**Kick-off: driverless pallet stacker**

Several warehouse operators want to move pallets between packing lines and racks at night without drivers. They run their own trucks and pay for the repairs. We will build them a driverless electric pallet stacker, 200 a year.

What it must do:
- Lift 1,500 kg at a load centre of 600 mm to 3,000 mm.
- Handle pallets of 1,000 x 1,200 mm with an open bottom. The fork tops must go down to 100 mm or lower to enter them.
- Travel at 1.3 m/s empty and 1.0 m/s laden. A full laden lift may take 30 s.
- Move 200 pallets a day in three eight-hour shifts, with about 80 m of driving for each. It charges itself in pauses, at most 2 h a shift. The on-board supply is 24 V.
- Last ten years of 300 days, with every lift taken at full load.

Where it works:
- Dry halls with concrete floors, joined by ramps of 4%.
- It must be no longer than 2,350 mm and no wider than 1,000 mm. With the forks down it must pass under 2,450 mm, everything on top included.
- Some halls are on upper floors, so its own mass may not exceed 1,200 kg.
- People walk in the same aisles. ISO 3691-4 applies.

Repairs: one fitter must be able to change the battery or a wheel on site, without welding and without taking the mast off. Wearing parts should come from trade stock.

Cost: the trucks should sell at about €75,000, so aim for a works cost of €35,000 or less. Avoid tooling that 200 trucks a year can't pay for.

We have a general fabrication and machine shop with its own assembly hall, and regular suppliers of castings, forgings, mouldings, extrusions, gears, hydraulics and electronics.

The designer's answer:

**Where the load stands**

The load is 14.7 kN, 600 mm out from the fork face. I first try a counterbalanced truck. Within 2,350 mm, forks of 1,150 leave 1,200 for the rest. With the front axle 150 mm behind the fork face and the truck's centre of mass 700 mm behind that axle, it needs 1,500 x 750 / 700 = 1,607 kg just to balance. The limit is 1,200 kg. Legs on both sides of the pallet would carry the load, but two legs of 110 mm beside a 1,000 mm pallet make 1,220 mm, which is too wide. The pallets are open below, so the legs can run under the forks. The load then stands between the axles: load rollers at x = -745, load at -685, drive wheel at 610 (x = 0 is the fork side of the mast).

Each roller carries 14.7 x 1,295 / 1,355 / 2 = 7.0 kN of load. The truck adds about 1.6 kN, if my estimate of its centre of mass holds. That is nearly 8.7 kN on a roller rated for 1,000 kg, so I limit laden travel to 1.2 m/s.

**A leg between fork and floor**

The lowered forks bound the leg above and the ramps bound it below. Its top is at 76 mm, 9 mm under the fork deck. At the mast it is 110 mm wide and 55 deep, with a section modulus of 55.5 cm³. At x = -30 the roller's arm is 715 mm, so the stress is 8.7 kN x 0.715 m / 55.5 cm³ = 112 MPa. At a depth of 45 it would be 168. One lift changes it by 90 MPa, and 200 x 300 x 10 = 600,000 lifts are asked. A square weld toe is a poor place for that, so the mast cheek and its weld run out into the leg in a ground arc of R30.

The deeper root leaves 21 mm above the floor. A 4% crest takes 1,355 / 4 x 0.04 = 13.6 mm. I estimate 17.7 mm with the leg and tyres loaded.

The leg is a sawn bar of S355 between two laser-cut cheeks. The bar's tapers are milled on its underside only.

**Getting to three metres through a low door**

The upper carriage roller sits 510 mm above the fork tops. A single-stage mast would need rails of more than 3.5 m, so I use two stages. A cylinder lifts the inner mast by 1,480 mm, and two leaf chains double that: 90 + 2 x 1,480 = 3,050 mm. With 1,455 the empty forks would just reach 3,000, but under load I expect about 30 mm of sag at full height. The other 20 are there because I only estimate it. Two cylinders beside the rails would leave a clear view, but there is no driver to use it. One cylinder in the middle saves a barrel and its seals.

The cylinder needs 2 x (1,500 + 125) x 9.81 for load and carriage, plus 1.3 kN for the inner mast and rod: 33.2 kN. A 50 mm bore gives 35.3 kN at 180 bar, and the relief valve opens at 200. At full stroke 1,610 mm of the 40 mm rod stands free; its Euler load with pinned ends is 99 kN. The pump's 7 l/min lifts the forks at 119 mm/s, so a full lift takes about 25 s.

Both stages are of one rolled channel, 100 x 40 x 15 mm. Its track of 70.8 mm takes the larger mast rollers with their stock rings of 70.1; for a track of 70 they would have to be ground to 69.5. The load bends each outer rail to 14.7 x 0.735 / 2 / 51.9 cm³ = 104 MPa. The carriage rollers stand 487 mm apart and bear 10.9 kN each. On a 17 mm line of contact that is about 815 MPa, for which S355 is too soft over 600,000 lifts. So the rails are of mast steel 25MnV. I reckon with 900 for it, which the mill has to confirm for that many lifts. The margin is thin even so, and I list track wear as a risk. The small top rollers press harder, so they run on bars of 450 HB wear steel.

Each fork is a bent 5 mm channel over two 20 mm bars, all S355. At the root it takes 4.4 kN m, which gives about 85 MPa in the deck and 118 below. The bars clear the leg by 9.5 mm a side, and a window in the deck clears the load roller.

The mast is screwed and dowelled to two cheeks, so it can be set plumb, shimmed to fill the gaps, and replaced. Four 16 mm dowels take 14 kN each at the most, or 70 MPa in shear.

**One wheel that drives and steers**

Two driven wheels could steer by their speed difference, but they need a second motor, gearbox, brake and controller. The cost aim decides for one wheel. A 1.5 kW motor of 3,000 rpm through 22:1 turns the 210 mm wheel for 1.5 m/s. It gives 0.92 kN of pull continuously and 2.3 kN at its peak. Climbing 4% laden takes 2,500 x 9.81 x (0.04 + 0.02) = 1.5 kN, which lies within the peak. Two sprung castors steady the corners and give way over dips, so the drive wheel keeps its grip.

Turning the wheel at rest takes roughly 0.7 x 5.4 kN x 17.5 mm = 66 N m. The 400 W servo gives 203 N m through 200:1. A four-point slewing bearing carries the unit. Hard stops at 96° protect the motor cables, which loop over the steering axis.

**Seeing people, and finding the charger**

A navigation scanner on top of the mast guides the truck, also to its charger, which it meets with contacts on the nose. A safety scanner and a pressure-sensitive edge guard the nose. A safety relay reads speed and steering angle, chooses the scanner's field and can cut both main contactors. No safety scanner looks along the forks, so the relay allows only 0.3 m/s in that direction. Even then the truck could crush someone against a rack, so safety scanners must watch the full width of truck and load there too. Where they see past a pallet, and how they let the forks into one, has to be worked out.

Lead-acid cells absorb short charges poorly, so I take a lithium iron phosphate battery of 24 V and 200 Ah. In a shift, 67 full lifts take 67 x 220 A x 25 s = 102 Ah, the controls at most 80, and 67 runs of 80 m, about 1.2 h at 95 A, another 114. That makes 296 Ah, and 2 h of charging at 160 A put back 320. At 100 A it would be 200. With 80% of the battery used, it could supply the missing 96 Ah in the first shift, but not again in the second.

The battery is ordered for a charge of 160 A, which is 0.8 of its capacity in an hour. The charging leads of 35 mm² are good for 225 A, the fuse for 250 and the contactor for 300. The copper strap behind the contacts has 60 mm² and takes 160 / 60 = 2.7 A on each.

**What 200 a year allows**

The chassis is welded from laser-cut plate and sawn bar. A casting would need patterns and a large machining set-up. The hood is vacuum formed in ABS over one raised tool, for which its sides get 1.5° of draft; an injection mould of that size would never pay. Motors, gearbox, cylinder, power pack, rollers, bearings, chains, sensors and controllers are bought.

The pressure hose is laid in bends of 90 mm radius, where it needs 85. The carriage's cable runs over a third pulley beside the chains, with a sprung tensioner. Two looms climb the mast's sides to the cabinet.

**Assembly and repair**

Chassis, both masts and carriage are welded and painted first. The wheels, drive unit and power panel go into the chassis. The inner mast and carriage slide into the outer mast from below, then pulleys, cylinder and chains follow. The mast is set, shimmed, screwed, reamed and dowelled. Power pack, battery, charging block, cabinet and scanners come next, and the covers last.

The 60 kg battery slides out through a side door on acetal runners, with 60 x 9.81 x 0.2 = 118 N. The drive wheel hangs on five screws. A load roller comes off its pin once two set screws are loosened. Shims over the castors come out as the drive tyre wears.

**Check against the brief**

- Payload and height: to be tested under load. With friction the cylinder needs about 178 bar, and the relief valve opens at 200. With about 30 mm of sag the forks reach 3,050 - 30 = 3,020 mm.
- Pallets: met. The fork tops go down to 90 mm of the 100 allowed, and the legs stay under the forks.
- Length, width, height: met, 2,112, 870 and 2,235 mm over edge and scanner; the limits are 2,350, 1,000 and 2,450.
- Mass: about 1,000 kg estimated, to be weighed.
- Speed: met nose first, 1.5 m/s empty and 1.2 laden, for 1.3 and 1.0 asked. Forks first it creeps at 0.3, which costs time at every pallet.
- Lift time: 25 s by pump flow, to be tested.
- Ramps: to be tested. The peak pull suffices, but 1.5 kN is above the continuous 0.92, so the motor's heating has to be worked out for the longest ramp. A drive tyre worn by 6 mm takes another 3 mm of clearance and leaves about 0.3. Worn load rollers use that up, so the legs must sit higher or the tyres be changed sooner.
- Life: missed by the battery, otherwise to be tested. I estimate 0.67 million lifts for the weakest weld on the outer mast. The rail tracks are the other doubt. Loads off the middle shorten both lives; by how much has to be worked out. The battery misses the ten years: 296 x 9,000 / 200 = 13,300 full charges, where such cells last a few thousand. May it be replaced as a wearing part? The buyer has to say.
- Shift and charging: to be tested. By the sum above 2 h of charging put back 320 Ah, and a shift takes 296. That is only 24 Ah above my estimate, which still lacks ramps and creeping, so the use in a full shift must be measured, and also how warm the contacts get at 160 A. The other 6 h give each pallet 322 s, of which driving and lifting take 67 + 25.
- Supply: met, 24 V.
- ISO 3691-4: missed forks first, where no safety scanner looks out for people. None sees the flanks either: the relay holds swinging corners to 0.3 m/s, and whether they need sensors too is open. The rest is to be assessed on the first truck.
- Repairs: the layout allows both jobs without welding or lifting the mast. To be tried by one fitter, who needs a trolley for the battery and a jack for the wheels.
- Trade stock: met for wheels, their bearings, the chains and the mast rollers. Missed for the gears, guide shoes, chain and cable pulleys, battery runners and charging contacts, which are made to our drawings. For these I ask the buyer: may they come from our own store?
- Cost: not costed. A priced parts list has to be set against the €35,000. One drive wheel, one cylinder, one channel for both stages, cut plate and the formed hood serve it.

One more limit: a full load must stand within about 40 mm of the middle, or one load roller passes its rating. If the buyer's loads can't keep to that, the rollers need a higher rating; I have yet to ask.

**Blind along the forks**

The model that follows has no safety scanners along the forks yet. That holds up its release.

design.py (build123d, millimetres) builds the pieces and their assembly, and ends with product, the parts list, where each made piece names the folder of its shop programs. Its other words: bodies: what moves as one, the first standing still; joins: how the copies of a body hold; joints: a tree, each at 0 in the pose drawn; stops: copies that meet at the end of a range; couples: gears, screws, belts and cables; rolls: how it runs on the floor; springs: their two ends; cables: drawn only; order: each copy with the way it comes from, and how far; show: about six seconds of the product at work; along: threaded on before the wire is fixed; carries: the load of its use; yearly: how many are made in a year; spec: the ratings, loads, sizes and flows of such a product; drives: what moves each axis; tools: tool points with their payload; unit: two parts of one bought reducer or screw. Part 1 of 6:

FILE: design.py
"""Driverless pallet stacker, 1500 kg to 3 m. The nose points to +x, the forks to -x; x = 0 is the fork side of the outer rails."""

import math
from collections import namedtuple

from build123d import *


UP, DOWN, NOSE, REAR, FAR, NEAR = (0, 0, 1), (0, 0, -1), (1, 0, 0), (-1, 0, 0), (0, 1, 0), (0, -1, 0)
SIDES = (-1, 1)
PITCH = {3: 0.5, 4: 0.7, 5: 0.8, 6: 1, 8: 1.25, 10: 1.5, 12: 1.75, 16: 1.5}  # ISO 261 coarse threads, and the cable gland's fine one
CLEAR = {3: 3.4, 4: 4.5, 5: 5.5, 6: 6.6, 8: 9, 10: 11, 12: 13.5}  # ISO 273 clearance holes
FIT_UP = 0.25  # play of a notch round what is welded into it
EDGE_BREAK = 0.4  # on the cut edges of the large plates that a hand meets; small ones are tumbled
TIGHT, BEARING_TIGHT = 0.02, 0.01  # interference of a light press fit, and of a ball bearing's seat (k5)
WASHER_T = 1.6  # M6
CLINCH = {4: (5.4, 7.9, 2), 5: (6.4, 8.7, 2), 6: (8.7, 11, 4)}  # hole, body and height of a clinch nut
DOWEL_D, DOWEL_L, DOWEL_SUNK = 6, 20, 12  # ISO 2338
DOWEL_SLOT_L = 8  # the second dowel of a pair stands in a slot that points at the first


def grid(a, b):
    """The four corners of a hole pattern a by b."""
    return [(i * a / 2, j * b / 2) for i in SIDES for j in SIDES]


def circle(pcd, count, first=0):
    """Places on a bolt circle."""
    angles = [math.radians(first + 360 * k / count) for k in range(count)]
    return [(pcd / 2 * math.cos(a), pcd / 2 * math.sin(a)) for a in angles]


def level(spots, z, about=(0, 0)):
    """Places of a pattern on a level face."""
    return [(about[0] + x, about[1] + y, z) for x, y in spots]


def upright(spots, x, about=(0, 0)):
    """Places of a pattern on a face that looks along the truck."""
    return [(x, about[0] + y, about[1] + z) for y, z in spots]


def flank(spots, y):
    """Places of a pattern on a face that looks sideways."""
    return [(x, y, z) for x, z in spots]


# Lift
RATED_BAR, RELIEF_BAR, FLOW = 180, 200, 7  # the rated load takes 178 bar with friction; litres a minute
STROKE = 1480  # of the cylinder and the inner mast; the forks go twice as far, to 3050 empty, as they sag under load
RAISED = 225  # the inner mast as it stands; heights of inner mast and carriage are those when lowered
PAYLOAD, LOAD_CENTRE = 1500, 600

# Support legs
LEG_Y, LEG_Z, LEG_H, LEG_TIP = 250, 31, 45, -845
LEG_CORE_W, LEG_CHEEK_T, LEG_CORE_END = 90, 10, -690
LEG_NOSE_L, LEG_NOSE_H, LEG_BELLY = 50, 30, 13
LEG_W, LEG_TOP = LEG_CORE_W + 2 * LEG_CHEEK_T, LEG_Z + LEG_H
LEG_ROOT_H, LEG_ROOT_X = 55, (-150, 100)  # the depth at the mast; from there the underside rises to both ends of the core
LEG_TAPER = LEG_ROOT_H - LEG_H
LOAD_X, LOAD_D, LOAD_W, LOAD_PIN_D = -745, 85, 85, 20  # 8.7 kN on each roller at the rated load, with which the truck runs at 1.2 m/s
LOAD_SET_D, LOAD_SET_L = 5, 20  # set screws on the pin
LOAD_BEARING_BORE, LOAD_BEARING_D, LOAD_BEARING_W = 25, 52, 20.6  # bearing 3205: 4.4 kN on each, 30,000 km at the rated load
END_PLAY = 1  # of a wheel between welded lugs; its spacers are pressed into its bearings
LOAD_SPACER_D, LOAD_SPACER_L = 31, (LEG_CORE_W - END_PLAY - LOAD_W) / 2
LOAD_SPIGOT_L = LOAD_W / 2  # a roller's two spacers run through its bearings and butt in the middle
FOOT_BEAM_X, FOOT_BEAM_TOP = 10, 73
PAD, PAD_Y = (80, 24, 8), 226  # rubber under the web of each inner rail

# Body
BODY_X, BODY_Y, BODY_NOSE, BODY_R = 170, 410, 797, 110
SHELL_T, SHELL_Z, SKIRT_TOP, SIDE_END, SIDE_STEP, SIDE_TOP = 8, 42, 275, 505, 850, 884
INSIDE_Y = BODY_Y - SHELL_T
CASTOR_NOTCH = (140, 91)  # length, top
BULKHEAD_T, PARTITION_X, PARTITION_T, WALL_TOP = 12, 410, 10, 888
BAY_X, DRIVE_BAY_X = BODY_X + BULKHEAD_T, PARTITION_X + PARTITION_T
FLOOR_T, SHELF_TOP, SHELF_T = 20, 314, 8
SHELF_PLAY = 1.5  # at each end: the shelf is welded to bulkhead and partition, and the body's sides slide on past it
LEG_PLAY = 1  # on each side of a leg in the bulkhead's notch
HAND_HOLE = (110, 600)  # in the shelf, over the hose and the leads
LID_END, LID_T, LID_Z = 453, 2, 845
LID_SCREWS = [(225, 866), (395, 866)]
DOOR_X, DOOR_Z, DOOR_T = 300, 463, 2
DOOR, DOOR_OPENING = (194, 352), (176, 294)
DOOR_SCREWS = [(DOOR_X + x, DOOR_Z + z) for x, z in grid(164, 322)]
DOOR_GRIP = (294, 558, 76, 24)  # x, z, length, height
DOOR_VENTS = [(286, 427, 78), (299, 402, 70), (308, 375, 54), (315, 349, 36)]  # x, z, length
VENT_W, VENT_SLANT = 10, 15
CHEEK_T, CHEEK_X, CHEEK_TOP, CHEEK_TOE, CHEEK_KNEE, CHEEK_KNEE_R = 15, 35, 790, -38, (-32, 130), 3
RUN_OUT_X, RUN_OUT_R = -48, 30  # the toe and its weld run out into the leg's top in one arc, 5 clear of the lowered carriage
CHEEK_BEVEL = 12  # at 45 degrees on the inner side of its foot, for welding right through to the leg
MAST_JOINT_X = 70  # beside the track of the foot rollers' thrust rollers
MAST_SCREWS, MAST_SCREW_HOLE = [(MAST_JOINT_X, z) for z in (115, 290, 650, 750)], 14.5  # ISO 273 coarse, for the two weldments' tolerance
MAST_WASHER = (13, 35, 5)  # DIN 6340, hardened, on bare steel
# Cheek and rail are reamed together once the mast stands plumb. The dowels carry the load's moment and the chains' pull: 14 kN on each at the most, 70 MPa in shear.
MAST_DOWELS, MAST_DOWEL_D, MAST_DOWEL_L, MAST_DOWEL_PROUD = [(MAST_JOINT_X, z) for z in (145, 700)], 16, 32, 2  # ISO 8735
SHIM_T, SHIM_W, SHIM_END = 2, 56, 25  # picked to fill the gap between each cheek and the mast
BUMPER_H, BUMPER_T, BUMPER_Z, BUMPER_R, EDGE_T, EDGE_WALL = 25, 10, 64, 90, 15, 2.5  # a steel bar that carries a rubber safety edge
BUMPER_X, BUMPER_FLAT, BUMPER_SWEEP, BUMPER_BOW_R = 857, 130, 8, 300  # its middle stands ahead of the low scanner, its ends are swept back
BUMPER_Y = BODY_Y + BUMPER_T / 2
EDGE_LEAD_Y, EDGE_LEAD_D = 45, 8
STAY_Y, STAY_W, STAY_T = 85, 40, 8
STAY_L = BUMPER_X - BUMPER_T / 2 - BODY_NOSE

# Ways for cables and hose
LOOM_Y, LOOM_Z = 291, 827
LOW_WAY_Z, CROSS_WAY_Z, TOP_WAY_Z = 100, 289, 842
WALL_GROMMET, HOSE_GROMMET, TOP_WAY, WAY_R = (24, 14), (32, 26), (140, 44), 10  # hole and bore; the hose's G3/8 nut passes the larger
HOSE_WAY_Y, LEAD_WAY_Y, WIRE_WAY_Y, FOOT_WAY = -170, 250, 120, (-313, 203)
BULKHEAD_WAYS = [(WIRE_WAY_Y, LOW_WAY_Z), FOOT_WAY, (-LOOM_Y, LOOM_Z), (LOOM_Y, LOOM_Z)]
CROSS_WAYS, TOP_WAYS = [(y, CROSS_WAY_Z) for y in (HOSE_WAY_Y, LEAD_WAY_Y)], [(y, TOP_WAY_Z) for y in (0, 228)]  # in the partition
NOSE_WAY, RISER_WAY = (758, 240, 46), (452, 110, 24)  # x, y, width; in the drive plate

# Hood
HOOD_T, HOOD_FOOT, HOOD_TOP, HOOD_R, HOOD_EDGE_R = 4.1, SKIRT_TOP + 0.1, 843, 108, 16  # the wall is what forming leaves of a sheet of 8
HOOD_NOSE, HOOD_LEAN, HOOD_DRAFT = 794, 1.7, 1.5  # sides and top have the draft
RIDGE_TOP, RIDGE_END, RIDGE_FOOT, RIDGE_R = WALL_TOP + HOOD_T, 522, 552, 30
TONGUE_W, TONGUE_END, TONGUE_TOP, TONGUE_BLEND = 200, 708, 885, 6  # raised over the drive unit
HOOD_SEAM, HOOD_SEAM_R = 1.5, 8
LEAN = math.tan(math.radians(HOOD_LEAN))
NOTCH_TOP = SIDE_STEP + 2 * HOOD_SEAM  # the notch's short edge is square to the nose
HOOD_RAIL = (70, 600, 6)
HOOD_SCREWS, HOOD_HOLE = [(55, s * 250) for s in SIDES], 7  # on the rail
HOOD_GUIDE_X = 560

# Combined mast bearings with a weld-on pivot: diameter, pivot and its length, collar, height to the thrust roller's crown,
# the ring's width, its distance from that crown and its corner radius, the thrust roller's diameter
Combined = namedtuple("Combined", "d pivot pivot_l collar h width back r thrust")
MAST_BEARING, TOP_BEARING = Combined(70.1, 35, 8, 48, 36, 23, 2.5, 3, 22), Combined(52.5, 30, 6, 40, 27, 17, 5, 2, 15)  # types 4.055 and 4.053
THRUST_PLAY, PIVOT_PLAY = 0.4, 0.3  # the first is set by shims under the thrust roller

# Mast: both stages are of one rolled channel, whose track takes the 4.055 with its stock ring of 70.1
RAIL_D, RAIL_W, RAIL_T, TRACK = 100, 40, 15, 70.8
MAST_Y, MAST_TOP, ROLLER_GAP = 280, 2155, MAST_BEARING.h + THRUST_PLAY
CHEEK_Y = MAST_Y + SHIM_T
INNER_X, INNER_Y = -4, MAST_Y - RAIL_T - ROLLER_GAP
INNER_FOOT, INNER_TOP, INNER_CLEAR = LEG_TOP + PAD[2], 2125, INNER_Y - RAIL_W
INNER_MID = INNER_X + RAIL_D / 2
GUIDE_X, GUIDE_T, GUIDE_W, GUIDE_FOOT = 68.5, 14, 25, 200  # 2.9 clear of the outer flange; its fillets of 4 lie 1.4 clear of the top roller
STUB_SPIGOT_D, STUB_SPIGOT_L, STUB_BORE, STUB_D, STUB_L = 25, 14, 16, 52, MAST_BEARING.h - TOP_BEARING.h  # packs out the top roller
TOP_ROLLER, FOOT_ROLLER = (42, 2110), (RAIL_D / 2, 113)  # 517 apart at full lift
TRACK_PLUG_T, TRACK_PLUG_BEVEL = RAIL_T - MAST_BEARING.pivot_l, 2  # fills the web behind the foot roller's pivot, where the carriage's thrust roller runs
SHOE, SHOE_PLAY, SHOE_SCREW_X = (46, 36, 15), 0.5, (16, 35)  # keeps the inner mast on its top rollers when the truck brakes
SHOE_X, SHOE_Y = INNER_X + RAIL_D + SHOE_PLAY, INNER_Y - RAIL_W / 2
CROSSBAR, CROSSBAR_WALL, CROSSBAR_R = 70, 8, 12
LOW_CROSSBAR = (60, 80)  # 10 clear of the bulkhead
CROSSBAR_Z = (185, 735, 1160, 1520)
MID_YOKE_Z, MID_YOKE_T, MID_YOKE_X, MID_YOKE_FLAT, YOKE_Y = 1745, 20, 172, 175, 318
YOKE_RIB_X, YOKE_RIB = 140, (15, 400, 35)  # carries the pull of the chains out to the rails
TOP_YOKE_Z, TOP_YOKE_T, TOP_YOKE_X = 2088, 25, 175
TOP_YOKE_RELIEF = (130, 145)  # the pulleys pass here
ARM_LOOM_X, ARM_LOOM_Y, YOKE_WAY_D, GLAND_D = 70, 292, 12, 16
TIE_T, TIE_H, TIE_Z = 12, 120, 130  # ties the inner rails at their foot
TIE_FLAG = (50, 15)  # covers the top switch over the last 13 of the stroke
HEAD_H, CAP_T = 40, 10
HEAD_Z = INNER_TOP - HEAD_H
HEAD_PLATE = (300, 210, 4)
HEAD_NOTCH = (76, 37, 8)  # in each end of the head bar, for the carriage's ear and roller at full lift: width, depth, corner
STOP_Y = 202

# Cylinder and chains
RAM_X, BARREL_D, BORE_D, ROD_D, BARREL_TOP = 48, 63, 50, 40, 1955
RAM_FOOT_T, RAM_BOTTOM, GLAND_L, PISTON_L, RAM_PILOT_D = 15, 115, 70, 50, 20
RAM_SCREWS = [(RAM_X, s * 45) for s in SIDES]
RETAINER_T, RETAINER_R = 8, 45
RETAINER_SCREWS = [(122, s * 30) for s in SIDES]
PULLEY_X, PULLEY_Z, CHAIN_Y, CHAIN_R, CHAIN_H = 62, 2020, 80, 55, 14  # the head bar lies 3 over the chains and keeps them on
PULLEY_D, PULLEY_W, PULLEY_TRACK = 116, 34, 22
PULLEY_PIN_D, PULLEY_BEARING_BORE, PULLEY_BEARING_D, PULLEY_BEARING_W = 25, 30, 62, 23.8  # bearing 3206
PULLEY_CLIP = (65, 2.15, 2)  # DIN 472 for 62: groove, its width, ring's thickness
PIN_CLIP = (23.9, 1.3, 1.2)  # DIN 471 for 25
LUG_T, LUG_GAP, LUG_R = 12, 40, 34
LUG_Y = (CHAIN_Y - LUG_GAP / 2 - LUG_T, CHAIN_Y + LUG_GAP / 2)
PULLEY_SPACER_D, PULLEY_SPACER_L, PULLEY_SPIGOT_L = 38, (LUG_GAP - END_PLAY - PULLEY_BEARING_W) / 2, 10
PIN_HEAD, PIN_END = (32, 4), 4.4
SHEAVE_W, SHEAVE_D, SHEAVE_TRACK, TRAIL_D = 18, 120, 10, 8  # pulley of the carriage's cable
SHEAVE_Y = -(LUG_Y[1] + LUG_T + 0.3 + SHEAVE_W / 2)
PIN_GROOVE = LUG_GAP + 2 * LUG_T + 0.5
LONG_PIN_GROOVE = PIN_GROOVE + SHEAVE_W + 0.1
FIXED_RUN_X, MOVING_RUN_X = PULLEY_X + CHAIN_R, PULLEY_X - CHAIN_R
TENSIONER_D, TENSIONER_BORE, TENSIONER_STEP_D, TENSIONER_FLANGE, TENSIONER_TRAVEL = 20, 14.5, 23, (32, 4), (-15, 35)  # follows the chains' stretch and their setting
TENSION_SPRING, TENSION_SPRING_FREE, TENSION_SPRING_COILS = (2.2, 29, 80), 125, 9  # wire, outside, fitted length: 41 to 110 N
ANCHOR_SHANK, ANCHOR_H, ANCHOR_PROUD = 75, 42.5, 25
ANCHOR_PIN_D, ANCHOR_PAST_PIN, ANCHOR_SLOT, ANCHOR_SLOT_PITCH = 5.94, 7.5, 5.2, 7.5  # clevis for leaf chain BL534, ISO 4347
CHAIN_END = ANCHOR_PROUD + ANCHOR_H - ANCHOR_PAST_PIN
NUT_H, THIN_NUT_H = 10.8, 6  # M12

# Carriage and forks, for pallets of 1000 x 1200 with an open bottom
FORK_L, FORK_W, FORK_H, FORK_TIP_H, FORK_T, FORK_BEND_R, FORK_LOW = 1150, 180, 60, 38, 5, 8, 90  # at the root the rated load gives 90 MPa of tension and 120 of compression
FORK_FACE, CARRIAGE_D = -85, 50
FORK_TIP, CARRIAGE_BACK, CARRIAGE_Y = FORK_FACE - FORK_L, FORK_FACE + CARRIAGE_D, LEG_Y + FORK_W / 2
FORK_NOSE_L, FORK_NOSE_Y, FORK_NECK_Y, FORK_NOSE_R = 90, 55, FORK_W / 2 - FORK_T - FORK_BEND_R, 8
FORK_BAR_T, FORK_BAR_Y, FORK_BAR_EDGE = 20, FORK_W / 2 - FORK_T - 0.5, 6  # the bars lie by the flanges, 9.5 clear of the leg; their upper edges are bevelled
BAR_LAND, DECK_LAND = 2, 1  # what the 45 degree bevels leave of bar and deck at the root, for welding right through
FORK_WINDOW = (60, 100, 8)  # in the deck, over the load roller: length, width, corner
TIP_SENSOR_Z, TIP_SENSOR_SUNK, TIP_SENSOR_L = 68, 2, 42
LEAD_TUBE_D, LEAD_TUBE_WALL, LEAD_TUBE_Y, LEAD_TUBE_X = 6, 1, 196, FORK_TIP + 170  # under each fork's deck
BEAM_TOP, BEAM_ARCH_R, BEAM_RELIEF = 250, 10, (140, 150, 30)  # relief: half width, top, corner
BACKREST_T, BACKREST_TOP, BACKREST_R = 10, 467, 12
ROLLER_PLATE_Y, ROLLER_PLATE_T, ROLLER_PLATE_X = INNER_Y - RAIL_T - ROLLER_GAP, 20, 80
CARRIAGE_ROLLERS = [(INNER_MID, FOOT_ROLLER[1]), (INNER_MID, 600)]  # 10.9 kN on each at the rated load
ROLLER_EAR, ROLLER_HEEL = (12, 635), (-10, 5, 77)  # x and top of the ear; x of the heel's foot, x and z of its root
EAR_ROOT_R = 30  # the upper roller bends and twists the ear here
CHAIN_PLATE_Z, CHAIN_PLATE_T, CHAIN_PLATE_X = 221, 20, 35
CHAIN_PLATE_TOP = CHAIN_PLATE_Z + CHAIN_PLATE_T
SPLITTER_AT, SPLITTER_SCREWS = (-45, 185), [(-22, 0), (28, 0)]  # on the beam's back
CARRIAGE_WAY = (-20, SPLITTER_AT[1], 12)  # x, z and diameter, in the roller plates
PALLET_SENSOR_AT = (FORK_FACE + CARRIAGE_D / 2, 415)
PALLET_SENSOR_SCREWS, PALLET_SENSOR_T, PALLET_LEAD = [(-9, -10), (9, -10)], 20, 12
HEEL_X, HEEL_Z, HEEL_LUG_W, HEEL_LUG_T = FORK_FACE + 12, FORK_LOW + 16, 30, 5  # the heel sensor sees a pallet's top board, on the floor or lifted

# Drive unit
STEER_X, WHEEL_D, WHEEL_W, WHEEL_WEB = 610, 210, 70, (-20, -5)
WHEEL_SCREWS = circle(76, 5, 90)
DRIVE_PLATE_Z, DRIVE_PLATE_T, TURRET_HOLE = 250, 20, 204
DECK = DRIVE_PLATE_Z + DRIVE_PLATE_T
SLEW_BORE, SLEW_RACE, SLEW_D, SLEW_H, SLEW_STEP = 140, 200, 255, 30, 2
SLEW_SCREWS, TURRET_SCREWS, SLEW_DOWELS = circle(230, 8, 22.5), circle(170, 8, 22.5), circle(230, 2)
MODULE, RING_TEETH, PINION_TEETH, BACKLASH = 3, 90, 18, 0.15
RING_Z, RING_W, MOTOR_PILOT = DECK + SLEW_H + SLEW_STEP, 20, 110
PINION_Y = MODULE * (RING_TEETH + PINION_TEETH) / 2
PINION_Z, PINION_W, PINION_HUB_D, PINION_L, PINION_BORE = RING_Z - 1, 22, 40, 36, 20
KEY_W, KEY_L, KEY_IN_SHAFT, KEY_IN_HUB = 6, 28, 3.5, 2.8  # DIN 6885 for shafts of 17 to 22
LAY_Y, HELICAL_RATIO, BEVEL_RATIO, LAY_CASE_R = 72, 54 / 18, 44 / 6, 62
GEARBOX_BEARINGS, GEARBOX_SEAL_Y = (20, 100), 12
MOTOR_Z, MOTOR_L, MOTOR_D, MOTOR_FLANGE, MOTOR_FLANGE_T, MOTOR_SHAFT = RING_Z + RING_W, 220, 128, 130, 12, 22  # frame 130
MOTOR_SCREWS, MOTOR_KEY_Z, PHASE_PITCH = circle(145, 4, 45), -30, 25
BRAKE_FLANGE_T = 6
BRAKE_Z, BRAKE_D, BRAKE_L, BRAKE_SHAFT = MOTOR_Z + MOTOR_L + BRAKE_FLANGE_T, 128, 48, 19
BRAKE_SCREWS, BRAKE_KEY_Z = circle(112, 3, 60), 17
ENCODER_Z, ENCODER_SCREWS, ENCODER_SHAFT, ENCODER_CLAMP_Z = BRAKE_Z + BRAKE_L, circle(72, 2, 90), 10, 12
BRIDGE_T, BRIDGE_TOP, BRIDGE_SPAN, BRIDGE_FOOT, BRIDGE_Y = 6, 346, 82, 135, (-42, 53)
BRIDGE_SCREWS, BRIDGE_DOWELS = [(s * 120, y) for s in SIDES for y in (-20, 32)], [(s * 120, 6) for s in SIDES]  # dowels and pilot hold the gears' centres to 0.1
SERVO_SCREWS, SERVO_PILOT, SERVO_RATIO, SERVO_KEY_Z = circle(70, 4, 45), 60, 40, -26  # planetary reducer, size 80
SERVO_SHAFT_END = PINION_Z - BRIDGE_TOP + 0.5  # short of the pinion's face, so that the end washer clamps
STEER_RANGE = 90
ANGLE_BEARING = -8.5 * 360 / RING_TEETH  # the safety relay's own encoder meshes with the ring gear here
ANGLE_AT = (STEER_X + PINION_Y * math.cos(math.radians(ANGLE_BEARING)), PINION_Y * math.sin(math.radians(ANGLE_BEARING)))
ANGLE_CASE, ANGLE_PILOT, ANGLE_SHAFT, ANGLE_FLAT = (58, 62), (36, 10), (10, 20), 1  # clamping flange 58: diameter and length of each
ANGLE_SCREWS, ANGLE_SOCKET_Z = circle(48, 3, 90), 45
ANGLE_PINION_Z, ANGLE_PINION_W, ANGLE_HUB_D, ANGLE_PINION_L, ANGLE_SET_Z = RING_Z + 7, 12, 25, 26, 19
ANGLE_BRACKET_T, ANGLE_BRACKET_W, ANGLE_BRACKET_LEG, ANGLE_BRACKET_FOOT = 4, 64, -45, -100
ANGLE_BRACKET_SCREWS, ANGLE_DOWELS = [[(s * 20, y) for s in SIDES] for y in (-68, -88)]
POST_D, POST_L, POST_R, POST_ANGLE = 20, 28, 115, 133  # hard stops, met at 96 degrees
STEER_SWITCH_R, STEER_SWITCH_ANGLE = 153, 108  # they see the gear case from about 92 degrees
CASTOR_X, CASTOR_Y, CASTOR_D, CASTOR_W, CASTOR_H, CASTOR_TRAIL = 616, 305, 125, 45, 170, 33
CASTOR_PLATE, CASTOR_SCREWS = (130, 110, 6), grid(105, 85)
CASTOR_TRAVEL, CASTOR_TOWER, CASTOR_POST_D = 15, (68, 55), 25  # tower: diameter and height
CASTOR_SPRING = (7, 58, 70)  # wire, outside, fitted length: 0.9 to 1.6 kN
CASTOR_RACE = -CASTOR_PLATE[2] - CASTOR_TRAVEL  # the top of the swivel, on which the spring stands
CASTOR_SHIM_T, CASTOR_SHIMS = 3, 2  # one comes out for each 3 that the drive tyre has worn
CASTOR_SEAT, CASTOR_SEAT_T, CASTOR_SEAT_Z, CASTOR_SEAT_HOLE = (200, 116), 10, CASTOR_H + CASTOR_SHIMS * CASTOR_SHIM_T, 70

# Limit switches and height encoder
SWITCH, SWITCH_SCREWS = (30, 40, 26), [(3, -12), (3, 12)]
FOOT_SWITCH_AT, FOOT_BRACKET_T, FOOT_BRACKET_SCREWS = (-15, FOOT_WAY[1]), 5, [(48, 213), (62, 170)]
TOP_SWITCH_AT = (RAIL_D + 16, 140)
DRAW_WIRE_AT, DRAW_WIRE_SCREWS, DRAW_WIRE_X, DRAW_WIRE_H = (45, WIRE_WAY_Y), [(0, -27), (0, 27)], 20, 70

# Battery, power pack and power panel
BATTERY, BATTERY_FOOT_T, BATTERY_PLUG_Y, BATTERY_PLUG = (170, 650, 268), 8, 230, (34, 72)
RUNNER, RUNNER_X, RUNNER_SCREWS, BATTERY_SCREW_Y = (24, 760, 6), 72, [(0, s * 280) for s in SIDES], 343  # the battery slides on these with 120 N
BATTERY_Z, BATTERY_SCREWS = SHELF_TOP + RUNNER[2], grid(2 * RUNNER_X, 2 * BATTERY_SCREW_Y)
RUNNER_SCREW_SUNK = 0.5
TANK = (160, 190, 30)  # 5.7 l up to the filler; the stroke's 2.9 l leave 60 mm of oil over the strainer
PACK_AT, PACK_STAND_OFF, PACK_SCREWS, PACK_PORT = (-285, 578), 85, [(-75, -12), (75, -12)], (20, 80, 13)
PANEL_Y, PANEL_Z, PANEL_T = (-145, 385), (380, 812), 10
PANEL_X = DRIVE_BAY_X + PANEL_T
PANEL_SCREWS = [(y, z) for y in (PANEL_Y[0] + 14, PANEL_Y[1] - 14) for z in (PANEL_Z[0] + 14, PANEL_Z[1] - 14)]
STUD_TOP, FOOT_T = 70, 6  # heavy terminals end at one level; every unit has feet of one thickness
TRACTION_AT, TRACTION_SCREWS = (-30, 715), grid(164, 150)
PUMP_DRIVE_AT, PUMP_DRIVE_SCREWS = (-25, 520), grid(134, 120)
STEER_DRIVE_AT, STEER_DRIVE_SCREWS = (150, 435), [(-68, 0), (68, 0)]
CONTACTORS_AT, CONTACTOR_SCREWS = [(180, 715), (335, 715), (105, 715)], [(0, -50), (0, 50)]  # first main, charge, second main
SAFETY_AT, SAFETY, SAFETY_SCREWS = (297, 440), (100, 80, 60), [(-58, 0), (58, 0)]
FUSE_AT, FUSE_SCREWS = (245, 735), [(0, -58), (0, 58)]
DISTRIBUTOR_AT, DISTRIBUTOR_SCREWS = (115, 570), [(0, -48), (0, 48)]
BOARD, BOARD_T, BOARD_SCREWS, STANDOFF_L = (170, 90), 1.6, grid(160, 80), 10
INPUTS, OUTPUTS = 8, 4
PANEL_BOARD_AT = (260, 560)
TERMINALS = {"supply": (-63, 38), **{f"output {k + 1}": (-30 + 20 * k, 38) for k in range(OUTPUTS)},
             "CAN": (-65, -38), "second CAN": (-47, -38), **{f"input {k + 1}": (-30 + 13.5 * k, -38) for k in range(INPUTS)}}  # on the board

# Nose
BACKING, BACKING_T = (200, 160), 6
CHARGER_Z, CHARGER, CHARGER_BEVEL = 276, (224, 178, 40), 9
CHARGER_X = BODY_NOSE + BACKING_T
CHARGER_SCREWS, CHARGER_SCREW_SEAT, CHARGER_HEAD_D = [(s * 73, z) for s in SIDES for z in (-20, 24)], 20, 10
CHARGER_POCKET, CHARGER_POCKET_R = (124, 136, 17), 10
CONTACT, PILOT, CONTACT_T, CONTACT_R, CONTACT_SUNK, CONTACT_PLAY = (180, 30), (48, 20), 10, 6, 8, 0.6
CONTACTS_AT, PILOTS_AT = [(0, -51), (0, 53)], [(s * 66, 2) for s in SIDES]
CONTACT_SCREW_Y, PILOT_SCREW_Y = 30, 52
SLEEVE_D, SLEEVE_L = 10, CHARGER[2] - CONTACT_SUNK - CHARGER_POCKET[2]  # the contacts are screwed to sleeves, metal on metal
STRAP_T, STRAP_W, STRAP_RELIEF = 3, 20, (14, 7)  # relief: in the block, for the nut of the strap's terminal
CHARGE_WAY = (110, 32, 228)  # width, height, z
LOW_SCANNER_X, LOW_SCANNER_Z, LOW_SCANNER_SCREWS = 831, 95, [(0, -20), (0, 20)]
NOSE_BRACKET_T, NOSE_BRACKET_W, NOSE_BRACKET_SCREWS, LOW_SCANNER_LEAD_Z = 3, 112, [(s * 44, 124) for s in SIDES], 120
DOCK_AT, DOCK_SWITCH, DOCK_SCREWS = (-170, 55), (88, 25, 13), [(-39, 0), (39, 0)]  # behind the skirt; it reads a magnet strip in the floor before the charger

# Cabinet
CABINET_X, CABINET_FRONT, CABINET_Y, CABINET_Z, CABINET_T, CABINET_R = RAIL_D + CROSSBAR, 360, 360, (1155, 1565), 2, 10
CABINET_SCREW_Y, CABINET_SCREW_UP = 220, 18
CABINET_SCREWS = [(s * CABINET_SCREW_Y, z + CABINET_SCREW_UP) for s in SIDES for z in CROSSBAR_Z[2:]]
COVER_SCREWS, TAB_W, TAB_H = [(306, CABINET_Z[0] + 22), (306, CABINET_Z[1] - 22)], 36, 34
GRILLES, GRILLE_HOLE, GRILLE_PITCH = [(255, 1199), (255, 1510)], 10, 12.5
SCREEN_AT, SCREEN, SCREEN_BEZEL_T, SCREEN_CASE, SCREEN_SCREWS = (-54, 1347), (390, 245), 8, (350, 205, 40), grid(370, 225)
CONTROLS_Y, CONTROLS_Z, CONTROL_HOLE = 208, (1384, 1338, 1292), 22.3  # IEC 60947-5-1, 22 mm
STOP_BUTTON_AT, LEGEND_T = (270, 1267), 1
CONDUIT_D, CONDUIT_WALL, CONDUIT_R, CONDUIT_SLOPE = 22, 2, 44, 13
CONDUIT_START, CONDUIT_X, CONDUIT_TOP = (42, 1092), 222, 1215
BACKPLATE_Y, BACKPLATE_T, BACKPLATE_RISE, BACKPLATE_Z = 270, 3, 22, (1205, 1511)
GEAR_X = CABINET_X + CABINET_T + BACKPLATE_RISE
DIN_Z, DIN_L, DIN_SCREWS = 1440, 480, [(-225, 0), (225, 0)]  # top-hat rail 35 x 7.5, EN 60715
COVER_PLUG, COVER_PLUG_SUNK, SOCKET_D, SOCKET_L = (30, 56, 36), 12, 12, 8  # the round sockets are M12, keyed
DIN_Y = {"Cover socket": -170, "Radio": -90, "Network switch": -20, "Converter": 60, "Terminal row": 160}
COMPUTER_AT, COMPUTER, COMPUTER_SCREWS = (-150, 1285), (200, 120, 60), grid(218, 104)
COMPUTER_SOCKETS, SOCKET_UP = {"supply": 36, "network": 12, "CAN": -12, "screen": -36}, 30  # in a column on its far end, with 95 free before them
M12_PLUG, M12_SOCKET_D = (20, 55), 16  # IEC 61076-2-101, straight
RADIO_SOCKET_UP, COAX_SOCKET = 72, (6.4, 8)  # RP-SMA
ANTENNA_AT, ANTENNA, ANTENNA_STUD, ANTENNA_NUT_H = (GEAR_X + RADIO_SOCKET_UP, DIN_Y["Radio"]), (50, 20), (16, 12), 5  # a low dome on the roof
SCREEN_SOCKET = (140, 15)
CABINET_BOARD_AT = (140, 1285)
ROOF_WAY_X, TRAIL_WAY_Y, BACK_WAY_Z, GROMMET = 200, -20, 1522, (16, 9)  # hole and bore
VENT_AT, VENT = (228, 125), (40, 100)  # in the cabinet's floor
SPARE_WAYS, SPARE_WAY_D, BLANK_HEAD = [(214, -333), (290, -278)], 25, (30, 6)  # spare cable entries in that floor, with domed plugs

# Sensor arm
ARM_FRONT, ARM_Y, ARM_Z, ARM_EAVE, ARM_TOP, ARM_R = 312, 280, 2045, 2117, 2137, 35
ARM_T, ARM_BACK_T, ARM_CROWN, ARM_SHOULDER = 2, 3, 90, 232
ARM_SCREWS = [(s * 180, TOP_YOKE_Z + TOP_YOKE_T / 2) for s in SIDES]
ARM_COVER_SCREW, ARM_TAB_H = (225, 2083), 50
ARM_SLOT = (20, 48, 2096)  # width, height, z
ARM_WAY, LEAD_GROMMET = (235, 235), (14, 9)
ARM_SPLITTER_AT = (227, 15)
LAMP_X, LAMP_Y = 268, 156
SCANNER_X, SCANNER_SCREWS = 252, grid(60, 60)
SEAT_X, SEAT_W, SEAT_T, SEAT_PLAY = (135, 300), 90, 8, 1  # the scanner stands on the mast, and the arm's cover slides round its seat
RANGER_X, RANGER_SCREWS = 292, [(0, -18), (0, 18)]


# Features that many pieces have


def seat(at, way, across=None):
    """A place whose z axis points along way."""
    return Plane(at, x_dir=across, z_dir=way).location


def block(xs, ys, zs, mode=Mode.ADD):
    """A box between two values on each axis."""
    with Locations(tuple(sum(pair) / 2 for pair in (xs, ys, zs))):
        Box(*(abs(b - a) for a, b in (xs, ys, zs)), mode=mode)


def both(half):
    return (-half, half)


def bosses(spots, way, d, length, mode=Mode.ADD):
    """Round bosses that rise from the spots along way."""
    with Locations(*[seat(spot, way) for spot in spots]):
        Cylinder(d / 2, length, align=(Align.CENTER, Align.CENTER, Align.MIN), mode=mode)


def holes(spots, way, d, depth):
    """Holes into a face that looks along way."""
    bosses(spots, -Vector(way), d, depth, Mode.SUBTRACT)


def seats(spots, way, d, depth):
    """Holes for pins and spigots, with a lead-in."""
    with Locations(*[seat(spot, way) for spot in spots]):
        add(lathe((0, 0), (d / 2 + 0.6, 0), (d / 2, -0.6), (d / 2, -depth), (0, -depth)), mode=Mode.SUBTRACT)


def dowel_slot(spots, way, depth):
    """The slot for the second of two dowels, in a face that looks along way."""
    first, second = map(Vector, spots)
    with BuildSketch(Plane(second, x_dir=second - first, z_dir=way)) as slot:
        SlotOverall(DOWEL_SLOT_L, DOWEL_D + TIGHT)
    extrude(slot.sketch, depth, dir=-Vector(way), mode=Mode.SUBTRACT)


def tapped(spots, way, d, depth):
    """Blind tapped holes: the core hole runs three pitches past the thread."""
    core, bottom = (d - PITCH[d]) / 2, depth + 3 * PITCH[d]
    tool = lathe((0, 0), (d / 2, 0), (d / 2, -depth), (core, -depth), (core, -bottom), (0, -bottom - 0.6 * core))
    with Locations(*[seat(spot, way) for spot in spots]):
        add(tool, mode=Mode.SUBTRACT)


def outline(*corners):
    """A sketch through corners (u, v), or (u, v, radius) where it is rounded."""
    with BuildSketch() as sketch:
        Polygon(*[corner[:2] for corner in corners], align=None)
        for u, v, radius in (corner for corner in corners if len(corner) == 3):
            fillet(sketch.vertices().sort_by_distance((u, v, 0))[0], radius)
    return sketch.sketch


def mirrored_u(*half):
    """Corners of an outline that is symmetric about u = 0."""
    return [*half, *[(-c[0], *c[1:]) for c in reversed(half)]]


def mirrored_v(*half):
    """Corners of an outline that is symmetric about v = 0."""
    return [*half, *[(c[0], -c[1], *c[2:]) for c in reversed(half)]]


def folded(corners, t, r):
    """Section of a bent sheet: one face runs through the corners, the metal lies to its left, r is the inside radius."""
    points = [Vector(*corner) for corner in corners]
    ways = [(b - a).normalized() for a, b in zip(points, points[1:])]
    face, back = [], []
    for point, before, after in zip(points, ways[:1] + ways, ways + ways[-1:]):
        other = point + Vector(0, 0, 1).cross(before + after) * (t / (1 + before.dot(after)))
        turn = before.cross(after).Z
        radii = [(), ()] if abs(turn) < 1e-6 else [(r + t,), (r,)] if turn > 0 else [(r,), (r + t,)]
        face.append((point.X, point.Y, *radii[0]))
        back.append((other.X, other.Y, *radii[1]))
    return outline(*face, *reversed(back))


def cut_edges(sheet, way):
    """The cut edges of the sheet's side that looks along way, followed round its bends; round holes are left out."""
    side, edges, meet = [sheet.faces().filter_by(lambda face: face.normal_at() == Vector(way)).sort_by(SortBy.AREA)[-1]], [], {}
    for face in sheet.faces():
        for edge in face.edges():
            meet.setdefault(edge, []).append(face)
    for face in side:
        for edge in face.edges().filter_by(lambda edge: not edge.is_closed):
            beyond = next(other for other in meet[edge] if other != face)
            if face.normal_at(edge @ 0.5).get_angle(beyond.normal_at(edge @ 0.5)) > 1:
                edges.append(edge)
            elif beyond not in side:
                side.append(beyond)
    return edges


def break_edges(sheet, across, size):
    """Breaks the cut edges on both sides of a sheet; a size of 0 leaves the blank as cut."""
    if size:
        chamfer([edge for s in SIDES for edge in cut_edges(sheet, s * Vector(across))], size)


def break_ends(bar, axis, size):
    """Breaks the edges of a bar's two sawn ends."""
    if size:
        ends = bar.faces().filter_by(axis).sort_by(axis)
        chamfer(ends[0].edges() + ends[-1].edges(), size)


def lathe(*corners):
    """A body of revolution about z, through corners (radius, z)."""
    with BuildPart() as body:
        revolve(Plane.XZ * outline(*corners), Axis.Z)
    return body.part


def sleeve(bore, d, low, high, edge=0.5):
    """A ring about z with its outer edges chamfered."""
    r = d / 2
    return lathe((bore / 2, low), (r - edge, low), (r, low + edge), (r, high - edge), (r - edge, high), (bore / 2, high))


def keyway(shaft, z):
    """Cuts a key's seat in the +x side of a shaft."""
    with BuildSketch(Plane((shaft / 2 - KEY_IN_SHAFT, 0, z), x_dir=UP, z_dir=NOSE)) as slot:
        SlotOverall(KEY_L, KEY_W - TIGHT)
    extrude(slot.sketch, KEY_W, dir=NOSE, mode=Mode.SUBTRACT)


def keyed_bore(shaft, zs):
    """Cuts a hub's bore with its keyway on the +x side."""
    bosses([(0, 0, zs[0])], UP, shaft, zs[1] - zs[0], Mode.SUBTRACT)
    block((0, shaft / 2 + KEY_IN_HUB), both(KEY_W / 2), zs, Mode.SUBTRACT)


def involute_gear(teeth):
    """Outline of a spur gear, 20 degrees, with a tooth on +x."""
    pitch, angle = MODULE * teeth / 2, math.radians(20)
    base, root, tip = pitch * math.cos(angle), pitch - 1.25 * MODULE, pitch + MODULE
    involute = lambda a: math.tan(a) - a
    half = lambda r: (math.pi * MODULE / 2 - BACKLASH) / (2 * pitch) + involute(angle) - involute(math.acos(min(base / r, 1)))
    polar = lambda r, a: (r * math.cos(a), r * math.sin(a))
    start, step = max(base, root), 2 * math.pi / teeth
    radii = [start + (tip - start) * (k / 5) ** 1.5 for k in range(6)]
    with BuildLine() as tooth:
        for side in SIDES:
            Spline(*[polar(r, side * half(r)) for r in radii])
            if root < start:
                Line(polar(root, side * half(root)), polar(start, side * half(start)))
        ThreePointArc(polar(tip, -half(tip)), polar(tip, 0), polar(tip, half(tip)))
        ThreePointArc(polar(root, half(root)), polar(root, step / 2), polar(root, step - half(root)))
    return Face(Wire([edge.rotate(Axis.Z, 360 * k / teeth) for k in range(teeth) for edge in tooth.edges()]))


def on_limit_switch(place):
    """Where the screws of a limit switch enter the face under it."""
    return [tuple((place * Pos(x, y, 0)).position) for x, y in SWITCH_SCREWS]


UNDER_RIDGE = Pos(DRIVE_BAY_X + HOOD_RAIL[2] * math.sin(math.radians(HOOD_DRAFT)), 0, WALL_TOP) * Rot(0, HOOD_DRAFT, 0)
STEER_SWITCHES = [Pos(STEER_X, 0, DRIVE_PLATE_Z) * Rot(0, 0, 90 + s * STEER_SWITCH_ANGLE) * seat((STEER_SWITCH_R, 0, 0), DOWN, NOSE) for s in SIDES]
FOOT_SWITCH = seat((FOOT_SWITCH_AT[0], -CHEEK_Y - CHEEK_T - FOOT_BRACKET_T, FOOT_SWITCH_AT[1]), NEAR, NOSE)
TOP_SWITCH = seat((*TOP_SWITCH_AT, MID_YOKE_Z), DOWN, NOSE)
PANEL_UNITS = [(TRACTION_AT, TRACTION_SCREWS), (PUMP_DRIVE_AT, PUMP_DRIVE_SCREWS), (STEER_DRIVE_AT, STEER_DRIVE_SCREWS),
               *[(at, CONTACTOR_SCREWS) for at in CONTACTORS_AT], (FUSE_AT, FUSE_SCREWS), (DISTRIBUTOR_AT, DISTRIBUTOR_SCREWS), (SAFETY_AT, SAFETY_SCREWS)]
UNIT_SCREWS = [(at[0] + y, at[1] + z) for at, spots in PANEL_UNITS for y, z in spots]
BACKPLATE_NUTS = [(at[0] + y, at[1] + z) for at, spots in [((0, DIN_Z), DIN_SCREWS), (COMPUTER_AT, COMPUTER_SCREWS)] for y, z in spots]
BACK_WAYS = [(CABINET_X, s * ARM_LOOM_Y, BACK_WAY_Z) for s in SIDES]
ROOF_WAYS = [(ROOF_WAY_X, y, CABINET_Z[1]) for y in (TRAIL_WAY_Y, TOP_SWITCH_AT[1])]
ARM_WAYS = [(ARM_WAY[0], s * ARM_WAY[1], ARM_Z) for s in SIDES]
CONTACT_SCREWS = [(s * CONTACT_SCREW_Y, z) for _, z in CONTACTS_AT for s in SIDES] + [(s * PILOT_SCREW_Y, PILOTS_AT[0][1]) for s in SIDES]
SHOE_SCREWS = [(SHOE_X + x, s * SHOE_Y) for s in SIDES for x in SHOE_SCREW_X]
DOWELS = level(SLEW_DOWELS, DECK, (STEER_X, 0)) + level(BRIDGE_DOWELS, DECK, (STEER_X, PINION_Y)) + level(ANGLE_DOWELS, DECK, ANGLE_AT)
RUNNER_FIXINGS = [(DOOR_X + s * RUNNER_X, y) for s in SIDES for _, y in RUNNER_SCREWS]


# Chassis


def make_leg_core(edge=EDGE_BREAK):
    side = outline((PARTITION_X, 0), (PARTITION_X, LEG_H), (LEG_CORE_END, LEG_H), (LEG_CORE_END, 0), *[(x, -LEG_TAPER) for x in LEG_ROOT_X])
    with BuildPart() as core:
        extrude(Plane.XZ * side, LEG_CORE_W / 2, both=True)
        break_ends(core, Axis.X, edge)
    return core.part


def make_leg_cheek(edge=EDGE_BREAK):
    neck, slope = LOAD_X + 90, LEG_TAPER / (LEG_ROOT_X[0] - LEG_CORE_END)
    side = outline(*[(x, LEG_Z - LEG_TAPER) for x in LEG_ROOT_X], (PARTITION_X, LEG_Z), (PARTITION_X, LEG_TOP), (LEG_TIP, LEG_TOP), (LEG_TIP, LEG_TOP - LEG_NOSE_H, 10),
                   (LOAD_X - 40, LEG_BELLY, 40), (LOAD_X + 45, LEG_BELLY, 40), (neck, LEG_Z - slope * (neck - LEG_CORE_END), 40))
    with BuildPart() as cheek:
        extrude(Plane.XZ * side, LEG_CHEEK_T / 2, both=True)
        seats([(LOAD_X, LEG_CHEEK_T / 2, LOAD_D / 2)], FAR, LOAD_PIN_D, LEG_CHEEK_T)
        holes([(LOAD_X, 0, LEG_TOP)], UP, LOAD_SET_D, LEG_TOP - LOAD_D / 2)
        break_edges(cheek, FAR, edge)
    return cheek.part


def make_leg_nose():
    with BuildPart() as nose:
        block((0, LEG_NOSE_L), both(LEG_CORE_W / 2), (-LEG_NOSE_H, 0))
    return nose.part

def make_foot_beam():
    """Joins the legs and carries the cylinder"""
    with BuildPart() as beam:
        block((FOOT_BEAM_X, BODY_X), both(LEG_Y - LEG_W / 2), (-LEG_H, 0))
        seats([(RAM_X, 0, 0)], UP, RAM_PILOT_D, LEG_H)
        tapped(level(RAM_SCREWS, 0), UP, 10, 20)
        tapped(level(DRAW_WIRE_SCREWS, 0, DRAW_WIRE_AT), UP, 5, 13)
    return beam.part


def make_floor_plate():
    with BuildPart() as floor:
        block((BAY_X, PARTITION_X), both(LEG_Y - LEG_W / 2), (0, FLOOR_T))
    return floor.part


def make_bulkhead(edge=EDGE_BREAK):
    with BuildPart() as wall:
        with BuildSketch(Plane.YZ):
            with Locations((0, (SHELL_Z + WALL_TOP) / 2)):
                Rectangle(2 * INSIDE_Y, WALL_TOP - SHELL_Z)
            with Locations(*[(s * LEG_Y, LEG_Z + LEG_H / 2) for s in SIDES]):
                Rectangle(LEG_W + 2 * LEG_PLAY, LEG_H, mode=Mode.SUBTRACT)
            with Locations(*BULKHEAD_WAYS):
                Circle(WALL_GROMMET[0] / 2, mode=Mode.SUBTRACT)
            with Locations((0, LOW_WAY_Z)):
                Circle(HOSE_GROMMET[0] / 2, mode=Mode.SUBTRACT)
        extrude(amount=BULKHEAD_T)
        break_edges(wall, NOSE, edge)
    return wall.part


def make_partition(edge=EDGE_BREAK):
    with BuildPart() as wall:
        with BuildSketch(Plane.YZ):
            with Locations((0, (SHELL_Z + WALL_TOP) / 2)):
                Rectangle(2 * INSIDE_Y, WALL_TOP - SHELL_Z)
            with Locations(*TOP_WAYS):
                RectangleRounded(*TOP_WAY, WAY_R, mode=Mode.SUBTRACT)
            with Locations(*CROSS_WAYS):
                Circle(HOSE_GROMMET[0] / 2, mode=Mode.SUBTRACT)
        extrude(amount=PARTITION_T)
        holes(upright(PANEL_SCREWS, PARTITION_T), NOSE, 8, PARTITION_T)
        holes(upright(PACK_SCREWS, PARTITION_T, PACK_AT), NOSE, 10, PARTITION_T)
        break_edges(wall, NOSE, edge)
    return wall.part


def make_battery_shelf():
    with BuildPart() as shelf:
        block((BAY_X, PARTITION_X), both(INSIDE_Y - SHELF_PLAY), (-SHELF_T, 0))
        with BuildSketch():
            with Locations((DOOR_X, 0)):
                RectangleRounded(*HAND_HOLE, 30)
        extrude(amount=-SHELF_T, mode=Mode.SUBTRACT)
        holes(level(BATTERY_SCREWS, 0, (DOOR_X, 0)), UP, 8, SHELF_T)
        holes(level(RUNNER_FIXINGS, 0), UP, 4, SHELF_T)
    return shelf.part


def make_battery_runner():
    """Lies under the battery"""
    width, length, t = RUNNER
    with BuildPart() as runner:
        with BuildSketch():
            RectangleRounded(width, length, 4)
            with Locations(*[(0, y) for y in both(BATTERY_SCREW_Y)]):
                Circle(CLEAR[8] / 2, mode=Mode.SUBTRACT)
        extrude(amount=t)
        with Locations(*level(RUNNER_SCREWS, t)):
            CounterSinkHole(CLEAR[4] / 2, 4.5 + RUNNER_SCREW_SUNK, counter_sink_angle=90)
    return runner.part


def make_far_mast_cheek(edge=EDGE_BREAK):
    """Stands on a leg and holds the mast by its side; an edge of 0 leaves the blank as cut."""
    with BuildPart() as cheek:
        with BuildSketch(Plane.XZ) as side:
            add(outline((CHEEK_TOE, LEG_TOP), (BODY_X, LEG_TOP), (BODY_X, CHEEK_TOP), (CHEEK_X, CHEEK_TOP, 5), (CHEEK_X, 150, 15), (5, 150, 10), CHEEK_KNEE,
                        (CHEEK_TOE, LEG_TOP + RUN_OUT_R)))
            with Locations((RUN_OUT_X, LEG_TOP + RUN_OUT_R)):
                Circle(RUN_OUT_R, mode=Mode.SUBTRACT)
            fillet(side.vertices().sort_by_distance((*CHEEK_KNEE, 0))[0], CHEEK_KNEE_R)
        extrude(amount=CHEEK_T, dir=FAR)
        holes(flank(MAST_SCREWS, CHEEK_T), FAR, MAST_SCREW_HOLE, CHEEK_T)
        seats(flank(MAST_DOWELS, CHEEK_T), FAR, MAST_DOWEL_D - TIGHT, CHEEK_T)
        break_edges(cheek, FAR, edge)
        if edge:
            bevel = outline((0, LEG_TOP), (CHEEK_BEVEL, LEG_TOP), (0, LEG_TOP + CHEEK_BEVEL))
            extrude(Plane.YZ.offset(CHEEK_TOE) * bevel, BODY_X - CHEEK_TOE, dir=NOSE, mode=Mode.SUBTRACT)
    return cheek.part


def make_near_mast_cheek(edge=EDGE_BREAK):
    with BuildPart() as cheek:
        add(mirror(make_far_mast_cheek(edge), Plane.XZ, mode=Mode.PRIVATE))
        holes(flank(FOOT_BRACKET_SCREWS, -CHEEK_T), NEAR, 6, CHEEK_T)
    return cheek.part


def make_mast_shim():
    """Its slots let it be changed without taking the screws out"""
    (x, low), (_, high) = MAST_SCREWS[0], MAST_SCREWS[-1]
    with BuildPart() as shim:
        with BuildSketch(Plane.XZ):
            with Locations((x, (low + high) / 2)):
                RectangleRounded(SHIM_W, high - low + 2 * SHIM_END, 3)
            for spots, width in ((MAST_SCREWS, MAST_SCREW_HOLE), (MAST_DOWELS, MAST_DOWEL_D + 2)):
                with Locations(*[(x + SHIM_W / 2, z) for _, z in spots]):
                    SlotCenterToCenter(SHIM_W, width, mode=Mode.SUBTRACT)
        extrude(amount=SHIM_T / 2, both=True)
    return shim.part


def make_drive_plate():
    with BuildPart() as plate:
        extrude(outline(*mirrored_v((DRIVE_BAY_X, INSIDE_Y), (BODY_NOSE - SHELL_T, INSIDE_Y, BODY_R - SHELL_T + 2))), DRIVE_PLATE_T, dir=UP)
        for x, y, d in [(STEER_X, 0, TURRET_HOLE), RISER_WAY, NOSE_WAY]:
            holes([(x, y, DRIVE_PLATE_T)], UP, d, DRIVE_PLATE_T)
        block((x, BODY_NOSE), (y - d / 2, y + d / 2), (0, DRIVE_PLATE_T), Mode.SUBTRACT)  # the last way is open to the skirt
        holes(level(SLEW_SCREWS, DRIVE_PLATE_T, (STEER_X, 0)), UP, 10, DRIVE_PLATE_T)
        holes(level(BRIDGE_SCREWS, DRIVE_PLATE_T, (STEER_X, PINION_Y)), UP, 8, DRIVE_PLATE_T)
        holes(level(ANGLE_BRACKET_SCREWS, DRIVE_PLATE_T, ANGLE_AT), UP, 8, DRIVE_PLATE_T)
        seats([(x, y, DRIVE_PLATE_T) for x, y, _ in DOWELS], UP, DOWEL_D - TIGHT, DRIVE_PLATE_T)
        tapped([(x, y, 0) for place in STEER_SWITCHES for x, y, _ in on_limit_switch(place)], DOWN, 4, 11)
    return plate.part


def make_castor_seat():
    length, width = CASTOR_SEAT
    height = DRIVE_PLATE_Z - CASTOR_SEAT_Z
    with BuildPart() as channel:
        extrude(Plane.XZ * folded([(-length / 2, height), (-length / 2, 0), (length / 2, 0), (length / 2, height)], CASTOR_SEAT_T, 16), width / 2, both=True)
        holes(level(CASTOR_SCREWS, 0), DOWN, 10, CASTOR_SEAT_T)
        holes([(0, 0, 0)], DOWN, CASTOR_SEAT_HOLE, CASTOR_SEAT_T)
    return channel.part


def make_castor_shim():
    with BuildPart() as shim:
        with BuildSketch():
            RectangleRounded(*CASTOR_PLATE[:2], 10)
            Circle(CASTOR_SEAT_HOLE / 2, mode=Mode.SUBTRACT)
            with Locations(*CASTOR_SCREWS):
                Circle(CLEAR[10] / 2, mode=Mode.SUBTRACT)
        extrude(amount=CASTOR_SHIM_T)
    return shim.part


def make_steering_stop():
    with BuildPart() as post:
        bosses([(0, 0, 0)], DOWN, POST_D, POST_L)
    return post.part


def make_body_shell(edge=EDGE_BREAK):
    """Both sides and the skirt, rolled from one blank."""
    plan = folded([(BODY_X, -BODY_Y), (BODY_NOSE, -BODY_Y), (BODY_NOSE, BODY_Y), (BODY_X, BODY_Y)], SHELL_T, BODY_R - SHELL_T)
    side = outline((BODY_X, SHELL_Z), (BODY_NOSE + 1, SHELL_Z), (BODY_NOSE + 1, SKIRT_TOP), (SIDE_END, SKIRT_TOP),
                   (SIDE_END, SIDE_STEP, HOOD_SEAM_R + 2), (LID_END, SIDE_STEP), (LID_END, SIDE_TOP), (BODY_X, SIDE_TOP))
    with BuildPart() as shell:
        extrude(plan, SIDE_TOP, dir=UP)
        extrude(Plane.XZ * side, BODY_Y + 1, both=True, mode=Mode.INTERSECT)
        with BuildSketch(Plane.XZ):
            with Locations((DOOR_X, DOOR_Z)):
                RectangleRounded(*DOOR_OPENING, 4)
            with Locations((CASTOR_X, SHELL_Z)):
                RectangleRounded(CASTOR_NOTCH[0], 2 * (CASTOR_NOTCH[1] - SHELL_Z), 12)
        extrude(amount=BODY_Y, both=True, mode=Mode.SUBTRACT)
        for s in SIDES:
            holes(flank(DOOR_SCREWS + LID_SCREWS, s * BODY_Y), (0, s, 0), 6, SHELL_T)
        with BuildSketch(Plane.YZ.offset(BODY_NOSE)):
            with Locations((0, CHARGE_WAY[2])):
                RectangleRounded(*CHARGE_WAY[:2], 8)
            with Locations((0, LOW_SCANNER_LEAD_Z)):
                Circle(8)
        extrude(amount=-SHELL_T, mode=Mode.SUBTRACT)
        holes(upright(NOSE_BRACKET_SCREWS, BODY_NOSE), NOSE, 5, SHELL_T)
        holes(upright(DOCK_SCREWS, BODY_NOSE, DOCK_AT), NOSE, 4, SHELL_T)
        holes([(BODY_NOSE, EDGE_LEAD_Y, BUMPER_Z)], NOSE, GLAND_D, SHELL_T)
        break_edges(shell, NOSE, edge)
    return shell.part


BUMPER_CORNER_X = BUMPER_X - (BUMPER_Y - BUMPER_FLAT) * math.tan(math.radians(BUMPER_SWEEP))
